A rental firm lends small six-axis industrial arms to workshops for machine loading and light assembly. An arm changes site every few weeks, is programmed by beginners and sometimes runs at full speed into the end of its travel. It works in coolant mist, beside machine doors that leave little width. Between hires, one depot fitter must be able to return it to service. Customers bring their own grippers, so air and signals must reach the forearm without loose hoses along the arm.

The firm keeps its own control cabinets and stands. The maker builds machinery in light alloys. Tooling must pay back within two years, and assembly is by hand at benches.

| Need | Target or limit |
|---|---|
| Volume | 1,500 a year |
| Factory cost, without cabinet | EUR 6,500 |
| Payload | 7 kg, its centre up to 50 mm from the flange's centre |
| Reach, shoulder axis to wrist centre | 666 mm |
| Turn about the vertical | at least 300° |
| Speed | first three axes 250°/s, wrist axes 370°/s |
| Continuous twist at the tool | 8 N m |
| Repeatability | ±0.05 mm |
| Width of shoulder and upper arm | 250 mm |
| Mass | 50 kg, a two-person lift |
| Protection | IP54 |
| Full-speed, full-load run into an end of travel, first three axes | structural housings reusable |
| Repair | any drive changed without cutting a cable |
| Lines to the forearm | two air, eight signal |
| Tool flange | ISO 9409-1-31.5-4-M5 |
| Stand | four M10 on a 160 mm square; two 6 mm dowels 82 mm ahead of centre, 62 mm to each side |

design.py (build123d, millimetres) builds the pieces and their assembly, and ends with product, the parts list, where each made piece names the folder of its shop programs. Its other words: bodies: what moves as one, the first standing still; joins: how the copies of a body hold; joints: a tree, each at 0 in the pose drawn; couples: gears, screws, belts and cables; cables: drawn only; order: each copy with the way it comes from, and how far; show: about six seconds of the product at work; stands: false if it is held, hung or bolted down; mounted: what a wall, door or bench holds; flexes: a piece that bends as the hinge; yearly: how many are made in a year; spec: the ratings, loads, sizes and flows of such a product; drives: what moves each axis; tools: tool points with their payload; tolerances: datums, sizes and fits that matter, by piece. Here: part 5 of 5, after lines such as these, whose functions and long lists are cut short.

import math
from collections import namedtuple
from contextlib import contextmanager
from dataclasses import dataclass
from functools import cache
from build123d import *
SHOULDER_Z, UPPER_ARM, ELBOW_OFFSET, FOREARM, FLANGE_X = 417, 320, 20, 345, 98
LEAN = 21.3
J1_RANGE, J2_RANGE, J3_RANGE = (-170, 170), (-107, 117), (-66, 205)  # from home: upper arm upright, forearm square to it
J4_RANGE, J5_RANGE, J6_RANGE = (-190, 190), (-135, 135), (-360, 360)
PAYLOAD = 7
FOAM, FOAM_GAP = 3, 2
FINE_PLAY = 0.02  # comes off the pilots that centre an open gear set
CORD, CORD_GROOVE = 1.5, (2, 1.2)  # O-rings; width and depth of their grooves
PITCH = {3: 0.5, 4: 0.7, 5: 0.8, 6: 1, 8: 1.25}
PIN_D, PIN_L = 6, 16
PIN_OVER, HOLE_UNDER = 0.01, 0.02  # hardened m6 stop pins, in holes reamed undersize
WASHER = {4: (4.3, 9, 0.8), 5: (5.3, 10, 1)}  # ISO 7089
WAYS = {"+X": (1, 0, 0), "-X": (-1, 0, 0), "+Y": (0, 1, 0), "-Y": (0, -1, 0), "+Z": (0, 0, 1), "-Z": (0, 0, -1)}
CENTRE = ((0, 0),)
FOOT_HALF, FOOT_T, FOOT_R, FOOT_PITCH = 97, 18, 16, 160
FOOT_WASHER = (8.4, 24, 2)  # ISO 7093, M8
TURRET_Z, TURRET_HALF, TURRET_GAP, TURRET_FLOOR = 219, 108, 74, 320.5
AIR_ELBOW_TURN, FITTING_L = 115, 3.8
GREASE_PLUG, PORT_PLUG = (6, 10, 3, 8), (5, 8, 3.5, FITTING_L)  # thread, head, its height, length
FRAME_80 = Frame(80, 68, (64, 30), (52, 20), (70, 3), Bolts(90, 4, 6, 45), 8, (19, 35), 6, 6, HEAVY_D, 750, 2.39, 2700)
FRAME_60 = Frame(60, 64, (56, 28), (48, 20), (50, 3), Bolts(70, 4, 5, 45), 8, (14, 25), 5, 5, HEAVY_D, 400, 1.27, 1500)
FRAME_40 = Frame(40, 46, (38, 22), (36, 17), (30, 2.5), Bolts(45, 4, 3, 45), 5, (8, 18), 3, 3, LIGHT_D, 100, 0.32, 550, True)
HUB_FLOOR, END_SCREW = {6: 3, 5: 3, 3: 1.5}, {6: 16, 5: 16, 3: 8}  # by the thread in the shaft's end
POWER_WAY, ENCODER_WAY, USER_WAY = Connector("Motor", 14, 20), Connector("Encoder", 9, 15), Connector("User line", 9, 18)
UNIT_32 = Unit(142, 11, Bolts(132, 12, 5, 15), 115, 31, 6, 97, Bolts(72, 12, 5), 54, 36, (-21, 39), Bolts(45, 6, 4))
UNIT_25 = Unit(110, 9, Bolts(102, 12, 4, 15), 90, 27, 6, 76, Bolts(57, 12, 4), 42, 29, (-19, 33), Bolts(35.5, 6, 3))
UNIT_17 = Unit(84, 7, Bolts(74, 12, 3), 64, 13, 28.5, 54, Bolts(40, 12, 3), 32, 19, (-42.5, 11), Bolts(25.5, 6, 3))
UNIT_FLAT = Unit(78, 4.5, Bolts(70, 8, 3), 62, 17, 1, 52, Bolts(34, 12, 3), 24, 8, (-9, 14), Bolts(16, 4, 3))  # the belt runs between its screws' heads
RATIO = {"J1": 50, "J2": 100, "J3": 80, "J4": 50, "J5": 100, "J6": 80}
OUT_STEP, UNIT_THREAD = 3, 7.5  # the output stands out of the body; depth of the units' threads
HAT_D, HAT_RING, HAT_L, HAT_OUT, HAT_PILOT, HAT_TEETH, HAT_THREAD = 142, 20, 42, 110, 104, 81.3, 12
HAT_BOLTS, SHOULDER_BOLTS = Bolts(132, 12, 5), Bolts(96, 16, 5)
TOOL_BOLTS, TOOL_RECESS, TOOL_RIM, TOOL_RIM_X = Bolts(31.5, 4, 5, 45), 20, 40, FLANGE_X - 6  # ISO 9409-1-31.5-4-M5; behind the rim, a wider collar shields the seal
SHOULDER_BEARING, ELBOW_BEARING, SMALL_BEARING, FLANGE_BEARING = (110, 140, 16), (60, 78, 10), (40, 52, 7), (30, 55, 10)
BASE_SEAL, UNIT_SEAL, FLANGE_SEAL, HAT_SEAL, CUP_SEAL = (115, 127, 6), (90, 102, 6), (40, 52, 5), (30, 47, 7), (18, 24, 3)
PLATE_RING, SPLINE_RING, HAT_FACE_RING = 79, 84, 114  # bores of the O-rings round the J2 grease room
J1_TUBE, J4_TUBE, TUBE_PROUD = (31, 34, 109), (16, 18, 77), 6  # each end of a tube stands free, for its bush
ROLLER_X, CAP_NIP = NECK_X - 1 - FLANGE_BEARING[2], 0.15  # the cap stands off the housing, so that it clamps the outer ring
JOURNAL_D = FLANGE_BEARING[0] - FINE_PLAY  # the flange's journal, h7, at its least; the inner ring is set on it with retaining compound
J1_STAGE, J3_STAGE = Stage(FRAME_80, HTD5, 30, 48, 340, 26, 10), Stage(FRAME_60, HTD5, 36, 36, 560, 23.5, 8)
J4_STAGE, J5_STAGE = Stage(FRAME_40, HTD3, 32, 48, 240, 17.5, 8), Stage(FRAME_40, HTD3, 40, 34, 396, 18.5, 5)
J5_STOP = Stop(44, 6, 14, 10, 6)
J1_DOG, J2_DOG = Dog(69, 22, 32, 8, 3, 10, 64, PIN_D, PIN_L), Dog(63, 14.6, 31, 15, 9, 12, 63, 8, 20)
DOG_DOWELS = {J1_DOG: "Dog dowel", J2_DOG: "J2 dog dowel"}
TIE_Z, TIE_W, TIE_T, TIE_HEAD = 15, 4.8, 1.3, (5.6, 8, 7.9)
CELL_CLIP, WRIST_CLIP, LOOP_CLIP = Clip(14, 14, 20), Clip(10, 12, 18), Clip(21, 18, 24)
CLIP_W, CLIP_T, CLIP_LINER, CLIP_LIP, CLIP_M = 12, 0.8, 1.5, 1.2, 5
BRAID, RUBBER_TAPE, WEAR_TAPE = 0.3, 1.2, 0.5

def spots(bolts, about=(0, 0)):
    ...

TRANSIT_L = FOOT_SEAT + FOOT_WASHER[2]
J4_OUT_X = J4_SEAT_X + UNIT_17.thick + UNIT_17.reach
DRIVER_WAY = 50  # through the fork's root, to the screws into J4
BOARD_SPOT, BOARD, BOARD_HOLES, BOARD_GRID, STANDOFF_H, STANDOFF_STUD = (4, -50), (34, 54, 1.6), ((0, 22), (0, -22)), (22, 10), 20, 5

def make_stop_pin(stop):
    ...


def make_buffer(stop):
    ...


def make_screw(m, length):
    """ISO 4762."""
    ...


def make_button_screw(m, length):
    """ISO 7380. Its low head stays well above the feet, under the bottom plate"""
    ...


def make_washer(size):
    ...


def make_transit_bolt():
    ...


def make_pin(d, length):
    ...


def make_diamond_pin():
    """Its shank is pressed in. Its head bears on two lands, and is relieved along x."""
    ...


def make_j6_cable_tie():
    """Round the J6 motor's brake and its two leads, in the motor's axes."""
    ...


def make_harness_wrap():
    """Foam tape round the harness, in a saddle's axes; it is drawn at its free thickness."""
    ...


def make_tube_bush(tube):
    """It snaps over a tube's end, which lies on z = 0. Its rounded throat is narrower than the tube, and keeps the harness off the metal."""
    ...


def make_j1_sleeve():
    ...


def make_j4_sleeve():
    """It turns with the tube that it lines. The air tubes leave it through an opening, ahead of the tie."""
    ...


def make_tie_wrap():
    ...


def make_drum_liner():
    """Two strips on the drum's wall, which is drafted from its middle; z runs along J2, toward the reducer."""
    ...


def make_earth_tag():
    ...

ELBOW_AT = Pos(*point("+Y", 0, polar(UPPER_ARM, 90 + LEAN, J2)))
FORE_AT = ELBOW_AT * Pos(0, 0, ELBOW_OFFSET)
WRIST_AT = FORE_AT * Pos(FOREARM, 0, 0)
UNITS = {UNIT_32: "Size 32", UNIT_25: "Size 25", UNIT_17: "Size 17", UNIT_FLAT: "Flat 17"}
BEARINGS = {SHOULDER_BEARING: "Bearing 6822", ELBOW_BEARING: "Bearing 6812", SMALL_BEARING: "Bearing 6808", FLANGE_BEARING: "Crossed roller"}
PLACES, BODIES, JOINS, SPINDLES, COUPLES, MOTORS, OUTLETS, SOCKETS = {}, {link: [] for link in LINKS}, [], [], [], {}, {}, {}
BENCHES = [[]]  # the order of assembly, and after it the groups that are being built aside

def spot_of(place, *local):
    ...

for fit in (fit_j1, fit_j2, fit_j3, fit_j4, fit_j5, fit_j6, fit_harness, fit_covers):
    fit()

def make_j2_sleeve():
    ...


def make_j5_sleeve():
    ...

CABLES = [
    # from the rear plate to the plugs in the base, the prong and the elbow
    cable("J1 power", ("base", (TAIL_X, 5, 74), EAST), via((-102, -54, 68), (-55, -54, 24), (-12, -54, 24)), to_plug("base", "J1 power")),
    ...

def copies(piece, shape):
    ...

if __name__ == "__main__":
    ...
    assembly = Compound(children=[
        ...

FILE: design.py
        *copies("J6 cable tie", make_j6_cable_tie()),  # J6 cable tie
        *copies("Harness wrap", make_harness_wrap()),  # Harness wrap
        *copies("Tie wrap", make_tie_wrap()),  # Tie wrap
        *copies("Drum liner", make_drum_liner()),  # Drum liner
        *copies("J1 sleeve", make_j1_sleeve()),  # J1 sleeve
        *copies("J2 sleeve", make_j2_sleeve()),  # J2 sleeve
        *copies("J4 sleeve", make_j4_sleeve()),  # J4 sleeve
        *copies("J5 sleeve", make_j5_sleeve()),  # J5 sleeve
        *copies("J1 tube bush", make_tube_bush(J1_TUBE)),  # J1 tube bush
        *copies("J4 tube bush", make_tube_bush(J4_TUBE)),  # J4 tube bush
        *copies("Earth tag", make_earth_tag()),  # Earth tag
        *copies("Dowel", make_pin(PIN_D, PIN_L)),  # Dowel
        *copies("Diamond pin", make_diamond_pin()),  # Diamond pin
        *copies("Dog dowel", make_pin(J1_DOG.pin + PIN_OVER, J1_DOG.pin_l)),  # Dog dowel
        *copies("J2 dog dowel", make_pin(J2_DOG.pin + PIN_OVER, J2_DOG.pin_l)),  # J2 dog dowel
        *copies("Stop pin 14", make_stop_pin(J5_STOP)),  # Stop pin 14
        *copies("J5 buffer", make_buffer(J5_STOP)),  # J5 buffer
        *copies("Foot washer", make_washer(FOOT_WASHER)),  # Foot washer
        *copies("Washer M4", make_washer(WASHER[4])),  # Washer M4
        *copies("Washer M5", make_washer(WASHER[5])),  # Washer M5
        *copies("Screw M3x6", make_screw(3, 6)),  # Screw M3x6
        *copies("Screw M3x8", make_screw(3, 8)),  # Screw M3x8
        *copies("Screw M3x10", make_screw(3, 10)),  # Screw M3x10
        *copies("Screw M3x12", make_screw(3, 12)),  # Screw M3x12
        *copies("Screw M3x16", make_screw(3, 16)),  # Screw M3x16
        *copies("Screw M3x25", make_screw(3, 25)),  # Screw M3x25
        *copies("Screw M4x6", make_screw(4, 6)),  # Screw M4x6
        *copies("Screw M4x8", make_screw(4, 8)),  # Screw M4x8
        *copies("Screw M4x10", make_button_screw(4, 10)),  # Screw M4x10
        *copies("Screw M4x12", make_screw(4, 12)),  # Screw M4x12
        *copies("Screw M4x16", make_screw(4, 16)),  # Screw M4x16
        *copies("Screw M4x25", make_screw(4, 25)),  # Screw M4x25
        *copies("Screw M5x6", make_screw(5, 6)),  # Screw M5x6
        *copies("Screw M5x8", make_screw(5, 8)),  # Screw M5x8
        *copies("Screw M5x12", make_screw(5, 12)),  # Screw M5x12
        *copies("Screw M5x16", make_screw(5, 16)),  # Screw M5x16
        *copies("Screw M5x20", make_screw(5, 20)),  # Screw M5x20
        *copies("Screw M5x25", make_screw(5, 25)),  # Screw M5x25
        *copies("Screw M5x35", make_screw(5, 35)),  # Screw M5x35
        *copies("Screw M5x50", make_screw(5, 50)),  # Screw M5x50
        *copies("Screw M6x16", make_screw(6, 16)),  # Screw M6x16
        *copies("Screw M6x25", make_screw(6, 25)),  # Screw M6x25
        *copies("Black screw", make_screw(3, 8)),  # Black screw
        *copies("Transit bolt", make_transit_bolt()),  # Transit bolt
    ])


# ================================================================ parts list
def made(material, finish, *names):
    return {name: {"folder": name.lower().replace(" ", "_"), "material": material, "finish": finish} for name in names}


def bought(name, material, finish, grams, threads=(), **more):
    return {"bought": name, "material": material, "finish": finish, "grams": round(grams, 1), **({"threads": threads} if threads else {}), **more}


def thread(m, start, end, places=CENTRE, male=False):
    return [{"male": male, "d": m, "pitch": PITCH[m], "from": [*spot, start], "to": [*spot, end]} for spot in places]


def bolt_threads(bolts, z, depth):
    return thread(bolts.m, z, z + depth, spots(bolts))


def motor_parts(frame):
    leads = "two sockets" if frame.plugged else "flying leads"
    name, part = f"AC servo motor 200 V {frame.watts} W {frame.torque} Nm, frame {frame.side}, with 24 V brake, 23-bit absolute encoder and {leads}", f"Motor {frame.watts} W "
    end = thread(frame.end, frame.shaft[1], frame.shaft[1] - END_SCREW[frame.end])
    return {part + "stator": bought(name, "steel", "black paint", 0.56 * frame.grams), part + "rotor": bought(name, "steel", "steel", 0.22 * frame.grams, end),
            part + "brake": bought(name, "steel", "black paint", 0.18 * frame.grams), part + "encoder": bought(name, "PBT-GF30", "black plastic", 0.04 * frame.grams)}


def unit_parts(unit, name, *grams):
    part, (back, front) = UNITS[unit] + " reducer ", unit.ends
    ends = bolt_threads(unit.in_bolts, back, UNIT_THREAD) + bolt_threads(unit.in_bolts, front, -UNIT_THREAD)
    return {part + "housing": bought(name, "steel", "steel", grams[0]), part + "input": bought(name, "steel", "steel", grams[1], ends),
            part + "output": bought(name, "steel", "blackened steel", grams[2], bolt_threads(unit.out_bolts, unit.reach, -UNIT_THREAD))}


def stage_parts(joint, stage, pulley_grams, belt_grams):
    size = f"{stage.belt.pitch}M-{stage.belt.width}"
    return {joint + " motor pulley": bought(f"flanged timing pulley HTD {stage.small}-{size}, keyed bore {stage.frame.shaft[0]}", "aluminium", "aluminium", pulley_grams),
            joint + " belt": bought(f"timing belt HTD {stage.length}-{size}", "rubber CR", "black rubber", belt_grams, flexible=True)}


def bearing_parts(size, kind, grams):
    name = "{} {} x {} x {}".format(kind, *size)
    return {f"{BEARINGS[size]} {part} ring": bought(name, "bearing steel 100Cr6", "steel", share * grams) for part, share in (("outer", 0.6), ("inner", 0.4))}


def from_pose(limits, pose=0):
    return [round(limit - pose, 1) for limit in limits]


def hinge(name, on, moves, at, axis, limits):
    return {"name": name, "type": "hinge", "on": on, "moves": moves, "at": at, "axis": list(WAYS[axis]), "range": limits}


HAT = f"strain wave reducer, hat unit size 32, {RATIO['J2']}:1, with crossed roller bearing and Oldham coupling"
CUP = f"strain wave reducer, cup set size 17, {RATIO['J6']}:1, with Oldham coupling"
INLET, FITTING_THREAD = "push-in fitting M5 for 6 mm tube, with hose tail", thread(5, 0, -FITTING_L, male=True)

product = {
    "name": "Six-axis industrial arm",
    "yearly": 1500,
    "pieces": {
        # The foundry heat-treats every casting to T6 before it is milled: 200 MPa of yield, and 380 MPa under a screw's head
        **made("aluminium A356", "white paint", "Base", "Turret", "Turret cheek", "Turret cover", "Upper arm", "Arm cover", "Elbow", "Elbow cover", "Forearm", "Forearm cover", "Wrist"),
        **made("steel C45", "blackened steel", "J6 housing", "J6 cap", "Tool flange", "Clamp ring", "J1 stop dog", "J2 stop dog", "J1 stop block"),
        **made("aluminium 6061-T6", "aluminium", "Elbow trunnion", "Wrist trunnion", "J2 reducer plate", "J1 cable tube", "J4 cable tube", *(f"J{k} motor plate" for k in range(1, 7))),
        **made("aluminium 6061-T6", "grey anodised aluminium", *(f"J{k} pulley" for k in (1, 3, 4, 5))),
        **made("steel DC01", "zinc steel", "Rear plate", "Bottom plate", "Cable saddle", "Harness angle", "J2 cable carrier", "Socket bracket", "Elbow socket plate", "Forearm socket plate"),
        **made("rubber NBR", "black rubber", *(part + " gasket" for part in ("Bottom", "Rear", "Turret", "Arm", "Elbow", "Forearm", "Port"))),
        **made("rubber", "#c9962e rubber", "J1 buffer"),  # cast urethane sheet, 60 Shore D
        **made("aluminium 3003-H14", "aluminium", "J2 buffer", "J3 buffer"),  # the temper sets the force at which they crush; one of each lot is tried in a press
        **made("steel C45", "blackened steel", "J3 stop dog"),
        **made("FR4", "green plastic", "Battery board"),
        **motor_parts(FRAME_80), **motor_parts(FRAME_60), **motor_parts(FRAME_40),
        **unit_parts(UNIT_32, f"strain wave reducer, hollow unit size 32, {RATIO['J1']}:1, with crossed roller bearing for 580 Nm of tilt", 3060, 400, 900),
        **unit_parts(UNIT_25, f"strain wave reducer, hollow unit size 25, {RATIO['J3']}:1, with crossed roller bearing", 1170, 290, 590),
        **unit_parts(UNIT_17, f"strain wave reducer, hollow unit size 17, {RATIO['J4']}:1, with crossed roller bearing", 690, 195, 115),
        **unit_parts(UNIT_FLAT, f"strain wave reducer, flat unit size 17, {RATIO['J5']}:1, with crossed roller bearing", 290, 60, 185),
        "Hat 32 wave generator": bought(HAT, "steel", "steel", 480),
        "Hat 32 flexspline": bought(HAT, "steel", "steel", 1050),
        "Hat 32 circular spline": bought(HAT, "steel", "blackened steel", 1120, bolt_threads(SHOULDER_BOLTS, HAT_L, -HAT_THREAD)),
        "Cup 17 wave generator": bought(CUP, "steel", "steel", 65),
        "Cup 17 flexspline": bought(CUP, "steel", "steel", 30),
        "Cup 17 circular spline": bought(CUP, "steel", "steel", 60),
        **stage_parts("J1", J1_STAGE, 65, 12), **stage_parts("J3", J3_STAGE, 90, 20), **stage_parts("J4", J4_STAGE, 16, 4), **stage_parts("J5", J5_STAGE, 27, 6),
        **bearing_parts(SHOULDER_BEARING, "sealed thin-section ball bearing 6822-2RS", 500),
        **bearing_parts(ELBOW_BEARING, "sealed thin-section ball bearing 6812-2RS", 105),
        **bearing_parts(SMALL_BEARING, "sealed thin-section ball bearing 6808-2RS", 33),
        **bearing_parts(FLANGE_BEARING, "crossed roller bearing", 120),
        **{name: bought("radial shaft seal {} x {} x {}".format(*size), "rubber NBR", "black rubber", grams) for name, size, grams in (
            ("Base seal", BASE_SEAL, 20), ("Joint seal", UNIT_SEAL, 16), ("Flange seal", FLANGE_SEAL, 6), ("J2 input seal", HAT_SEAL, 11), ("J6 input seal", CUP_SEAL, 1.2))},
        **{f"O-ring {bore}": {"bought": f"ORING {bore}x{CORD}"} for bore in (PLATE_RING, SPLINE_RING, HAT_FACE_RING)},
        "Blanking plug": bought(f"push-in rubber blanking plug for a {DRIVER_WAY} mm hole", "rubber NBR", "black rubber", 12),
        "J5 buffer": bought(f"urethane buffer collar, 90 Shore A, {J5_STOP.pin} x {J5_STOP.buffer} x {J5_STOP.high}", "polyurethane rubber", "#c9962e rubber", 0.4),
        "Foam tape": bought(f"self-adhesive EPDM foam tape, {FOAM} mm", "foam", "grey rubber", 0.3),
        "Harness wrap": bought(f"self-adhesive EPDM foam tape, {FOAM} mm, wound round the harness", "foam", "grey rubber", 0.7),
        **{f"{kind.name} {half}": bought(f"keyed wire-to-wire {text}, {rating}", "PA66", colour, grams)
           for kind, rating, colour, grams in ((POWER_WAY, "6-pole, 5.7 mm pitch, 600 V 23 A", "black plastic", 6), (ENCODER_WAY, "8-pole, 3 mm pitch, 5 A", "white plastic", 2.5),
                                               (USER_WAY, "10-pole, 3 mm pitch, 5 A", "grey plastic", 3))
           for half, text in (("plug", "plug with latch"), ("socket", "socket with panel ears"))},
        "Main socket": bought("rectangular bulkhead connector size 16B, 72-pole 250 V 10 A", "aluminium", "grey paint", 260),
        "User socket": bought("circular flange connector, 8 sockets, 60 V 2 A", "brass", "nickel", 28),
        "User inlet": bought("circular flange connector, 8 pins, 60 V 2 A", "brass", "nickel", 36),
        "Dust cap": bought("push-on rubber dust cap for a circular connector", "rubber NBR", "black rubber", 3),
        "Air inlet": bought(INLET, "brass", "nickel", 6, FITTING_THREAD),
        "Air inlet collar": bought(INLET, "acetal (POM)", "#2a6fc9 plastic", 1),
        "Air elbow": bought("push-in swivel elbow M5 for 6 mm tube", "PBT-GF30", "light grey plastic", 8, FITTING_THREAD),
        "Hose nipple": bought("barbed hose nipple M5 for 4 mm tube", "brass", "nickel", 2, FITTING_THREAD),
        "Port plug": bought("sealing screw plug M5", "brass", "nickel", 2, FITTING_THREAD),
        "Grease plug": bought("slotted screw plug M6", "steel", "zinc steel", 3, thread(GREASE_PLUG[0], 0, -GREASE_PLUG[3], male=True)),
        "Standoff": bought(f"hexagon standoff M3 x {STANDOFF_H}, male and female", "brass", "brass", 4,
                           thread(3, 0, -STANDOFF_STUD, male=True) + thread(3, STANDOFF_H, STANDOFF_H - STANDOFF_STUD - 1)),
        "Battery": bought("lithium thionyl chloride primary cell ER14505 3.6 V, with leads", "steel", "#5a3d8a plastic", 19),
        **{name + part: bought(f"rubber-lined steel P-clip {clip.d} x {CLIP_W}, M{CLIP_M}", material, finish, grams * clip.d)
           for name, clip in (("Battery clip", CELL_CLIP), ("Cable clip", WRIST_CLIP), ("Loop clip", LOOP_CLIP))
           for part, material, finish, grams in (("", "steel", "zinc steel", 0.45), (" liner", "rubber EPDM", "black rubber", 0.11))},
        **{name + " tie": bought(f"nylon strap tie, {TIE_W} wide, heat-stabilised, drawn shut", "PA66", "white plastic", grams, flexible=True)
           for name, grams in (("J1 cable", 0.9), ("J2 cable", 2.2), ("J3 cable", 0.8), ("J4 cable", 0.7), ("J6 cable", 1.2), ("Loop", 0.9), ("Forearm", 0.7))},
        **{f"J{k} sleeve": bought(f"self-closing braided polyamide cable wrap, size {size}, cut to length and greased", "PA66", "black plastic", grams, flexible=True)
           for k, size, grams in ((1, 25, 4), (2, 20, 6), (4, 15, 2.4), (5, 8, 1))},
        **{f"J{k} tube bush": bought(f"snap-on insulating end bush with rounded throat, for {tube[1]} mm tube", "PA66", "white plastic", grams)
           for k, tube, grams in ((1, J1_TUBE, 2.7), (4, J4_TUBE, 1.3))},
        "Tie wrap": bought("self-fusing rubber tape, wound round the harness", "rubber EPDM", "black rubber", 2.3, flexible=True),
        "Drum liner": bought(f"self-adhesive UHMW polyethylene wear tape, {WEAR_TAPE} mm", "HDPE", "white plastic", 10, flexible=True),
        "Lead plug": bought("keyed low-profile servo motor plug with latch, for frame 40, 6-pole, 5 A", "PBT-GF30", "black plastic", 1.5),
        "Encoder lead plug": bought("keyed low-profile servo signal plug with latch, for frame 40, 6-pole and screen, 1 A", "PBT-GF30", "black plastic", 1.5),
        "Earth tag": bought("ring terminal M4", "copper", "zinc steel", 1),
        "Dowel": {"bought": f"ISO2338 {PIN_D}x{PIN_L}"},
        "Diamond pin": bought(f"diamond locating pin {PIN_D} x {PIN_L}, steel, shank m6, head f7", "hardened steel, 60 HRC", "steel", 2.9),
        **{name: bought(f"hardened dowel pin {d} m6 x {length}, steel, ISO 8734", "hardened steel, 60 HRC", "steel", 0.0061 * d ** 2 * length)
           for name, d, length in (*((name, dog.pin, dog.pin_l) for dog, name in DOG_DOWELS.items()), (f"Stop pin {J5_STOP.length}", J5_STOP.pin, J5_STOP.length))},
        **{f"Washer M{m}": {"bought": f"ISO7089 M{m}"} for m in WASHER},
        "Foot washer": bought("large washer ISO 7093 M8", "steel", "zinc steel", 6),
        **{name: {"bought": name.replace("Screw", "ISO4762"), "finish": "zinc steel"} for name in PLACES if name.startswith("Screw")},
        "Screw M4x10": {"bought": "ISO7380 M4x10", "finish": "zinc steel"},  # the bottom plate's, class 10.9
        "Black screw": {"bought": "ISO4762 M3x8", "finish": "blackened steel"},
        "Transit bolt": bought("socket head transit bolt M8, drawn down to the floor", "steel", "zinc steel", 14, thread(8, 0, -TRANSIT_L, male=True), hosted=True),
    },
    "tolerances": {"Tool flange": {"features": [{"at": [JOURNAL_D / 2, 0, ROLLER_X + FLANGE_BEARING[2] / 2], "size": [0, FINE_PLAY]},
                                                {"at": [TOOL_RIM / 2, 0, (TOOL_RIM_X + FLANGE_X) / 2], "size": [-0.039, 0]}]}},  # the rim is h8
    "bodies": BODIES,
    "joins": JOINS,
    # Each range is the controller's limit for that axis alone. It also keeps the wrist off the base, and J3 within -52 to 192 while J4 is turned.
    # J1, J2, J3 and J5 meet a buffer within a degree beyond their ranges, and each stop holds its drive's peak torque with the arm's weight.
    # J4 and J6 turn more than once round and rely on the controller.
    "joints": [hinge("J1", "base", "turret", [0, 0, TURRET_Z], "+Z", from_pose(J1_RANGE)),
               hinge("J2", "turret", "upper arm", [0, 0, SHOULDER_Z], "+Y", from_pose(J2_RANGE, -LEAN)),
               hinge("J3", "upper arm", "elbow", spot_of(ELBOW_AT), "-Y", from_pose(J3_RANGE, -LEAN)),
               hinge("J4", "elbow", "forearm", spot_of(FORE_AT, J4_OUT_X, 0, 0), "+X", from_pose(J4_RANGE)),
               hinge("J5", "forearm", "wrist", spot_of(WRIST_AT), "-Y", from_pose(J5_RANGE)),
               hinge("J6", "wrist", "flange", spot_of(WRIST_AT, ROLLER_X, 0, 0), "+X", from_pose(J6_RANGE)),
               *SPINDLES,
               # The bend of the J2 loop; its sleeve goes with it whole
               {**hinge("J2 loop", "turret", "J2 loop", [0, 0, SHOULDER_Z], "+Y", [limit / 2 for limit in from_pose(J2_RANGE, -LEAN)]), "flexes": "J2 sleeve-1"}],
    "couples": [*COUPLES, {"follows": "J2 loop", "drive": "J2", "ratio": 0.5, "cable": True}],
    # The reducers set the torques, but for the rated torque of J6, which is what its motor gives; no motor passes 6000 rpm
    "drives": [{"joint": joint, "by": MOTORS[joint], "rated": rated, "peak": peak, "speed": speed, "brake": True} for joint, rated, peak, speed in (
        ("J1", 76, 216, 375), ("J2", 137, 333, 285), ("J3", 62, 134, 410), ("J4", 15.7, 33, 480), ("J5", 16, 37, 420), ("J6", 17.9, 42, 450))],
    "tools": [{"on": "Tool flange-1", "at": spot_of(WRIST_AT, FLANGE_X, 0, 0), "payload_kg": PAYLOAD}],
    # The controller stands in a cabinet of its own; every rail below comes from it through the main socket (10 A a pole).
    # Motor phases: six servo drivers on a 310 V bus from 220 V AC. Peak currents: J1 and J2 17 A, J3 10 A, J4 to J6 4 A; rated 4.7, 2.8 and 1.1 A.
    #   Each motor's orange cable has three phases, earth and the brake pair: 0.75 mm2 to J1, J2 and J3, 0.25 mm2 to the others, all through 23 A connectors.
    #   At the main socket J1 and J2 take two poles a phase.
    # Brakes: 24 V, one switched output an axis, 0.5 A at J1 and J2, 0.3 A at the others; they close by spring without it.
    # Encoders: 5 V, 0.2 A each, and an RS-485 pair to that axis's driver, in the black cable with the backup pair.
    # Earth: from the main socket to a tag on the rear plate and one in the turret's cheek; the other links are earthed through their motors.
    # Backup: the 3.6 V cell, 0.4 mA, through the battery board's fuse and diode to the six encoder cables, which it joins at the main socket.
    # Stop: the buttons on cabinet and pendant open both safe-torque-off channels of all six drivers and drop the brake outputs.
    # User lines: 24 V, 2 A, from the rear plate's round socket to the two on the forearm; two air lines beside them. The arm has no fan.
    # Connectors: J1's in the base, J2's and J3's under the far arm cover, J4's and a break in all that goes on under the elbow cover, J5's and J6's in the forearm.
    #   The leads of J4, J5 and J6 also plug into their motors.
    # The cables are robot grade, for torsion and for a moving bend of 4 diameters' radius; they run in greased sleeves at J1, J2, J4 and J5.
    # Belts: J1's slips over the rear plate once J1 is unplugged; J4's comes off once the elbow's plugs are pulled and the two air tubes drawn back.
    "cables": CABLES,
    "order": BENCHES[0],
    "show": [{"move": {"J1": -55, "J2": 50, "J3": 15, "J5": -55}, "seconds": 1},
             {"move": {"J2": 72, "J3": 12, "J5": -30}, "seconds": 0.6},
             {"move": {"J2": 45, "J3": 20, "J5": -65}, "seconds": 0.6},
             {"move": {"J1": 20, "J2": 20, "J3": 35, "J4": 90, "J5": 70, "J6": -180}, "seconds": 1.2},
             {"move": {"J1": 70, "J2": 50, "J3": 15, "J4": 0, "J5": -55, "J6": 90}, "seconds": 1.2},
             {"move": {"J2": 72, "J3": 12, "J5": -30}, "seconds": 0.6},
             {"move": {"J1": 0, "J2": 0, "J3": 0, "J5": 0, "J6": 0}, "seconds": 1.2}],
    "stands": False,
    "mounted": ["Base-1", "Transit bolt-1"],  # as on its pallet; at work four M10 bolts and two dowels of the user's hold the foot
    "spec": {"grams": 40000, "mates": [["Tool flange-1", f"PCD {TOOL_BOLTS.pcd}"], ["Base-1", f"holes {FOOT_PITCH}"]]},
}
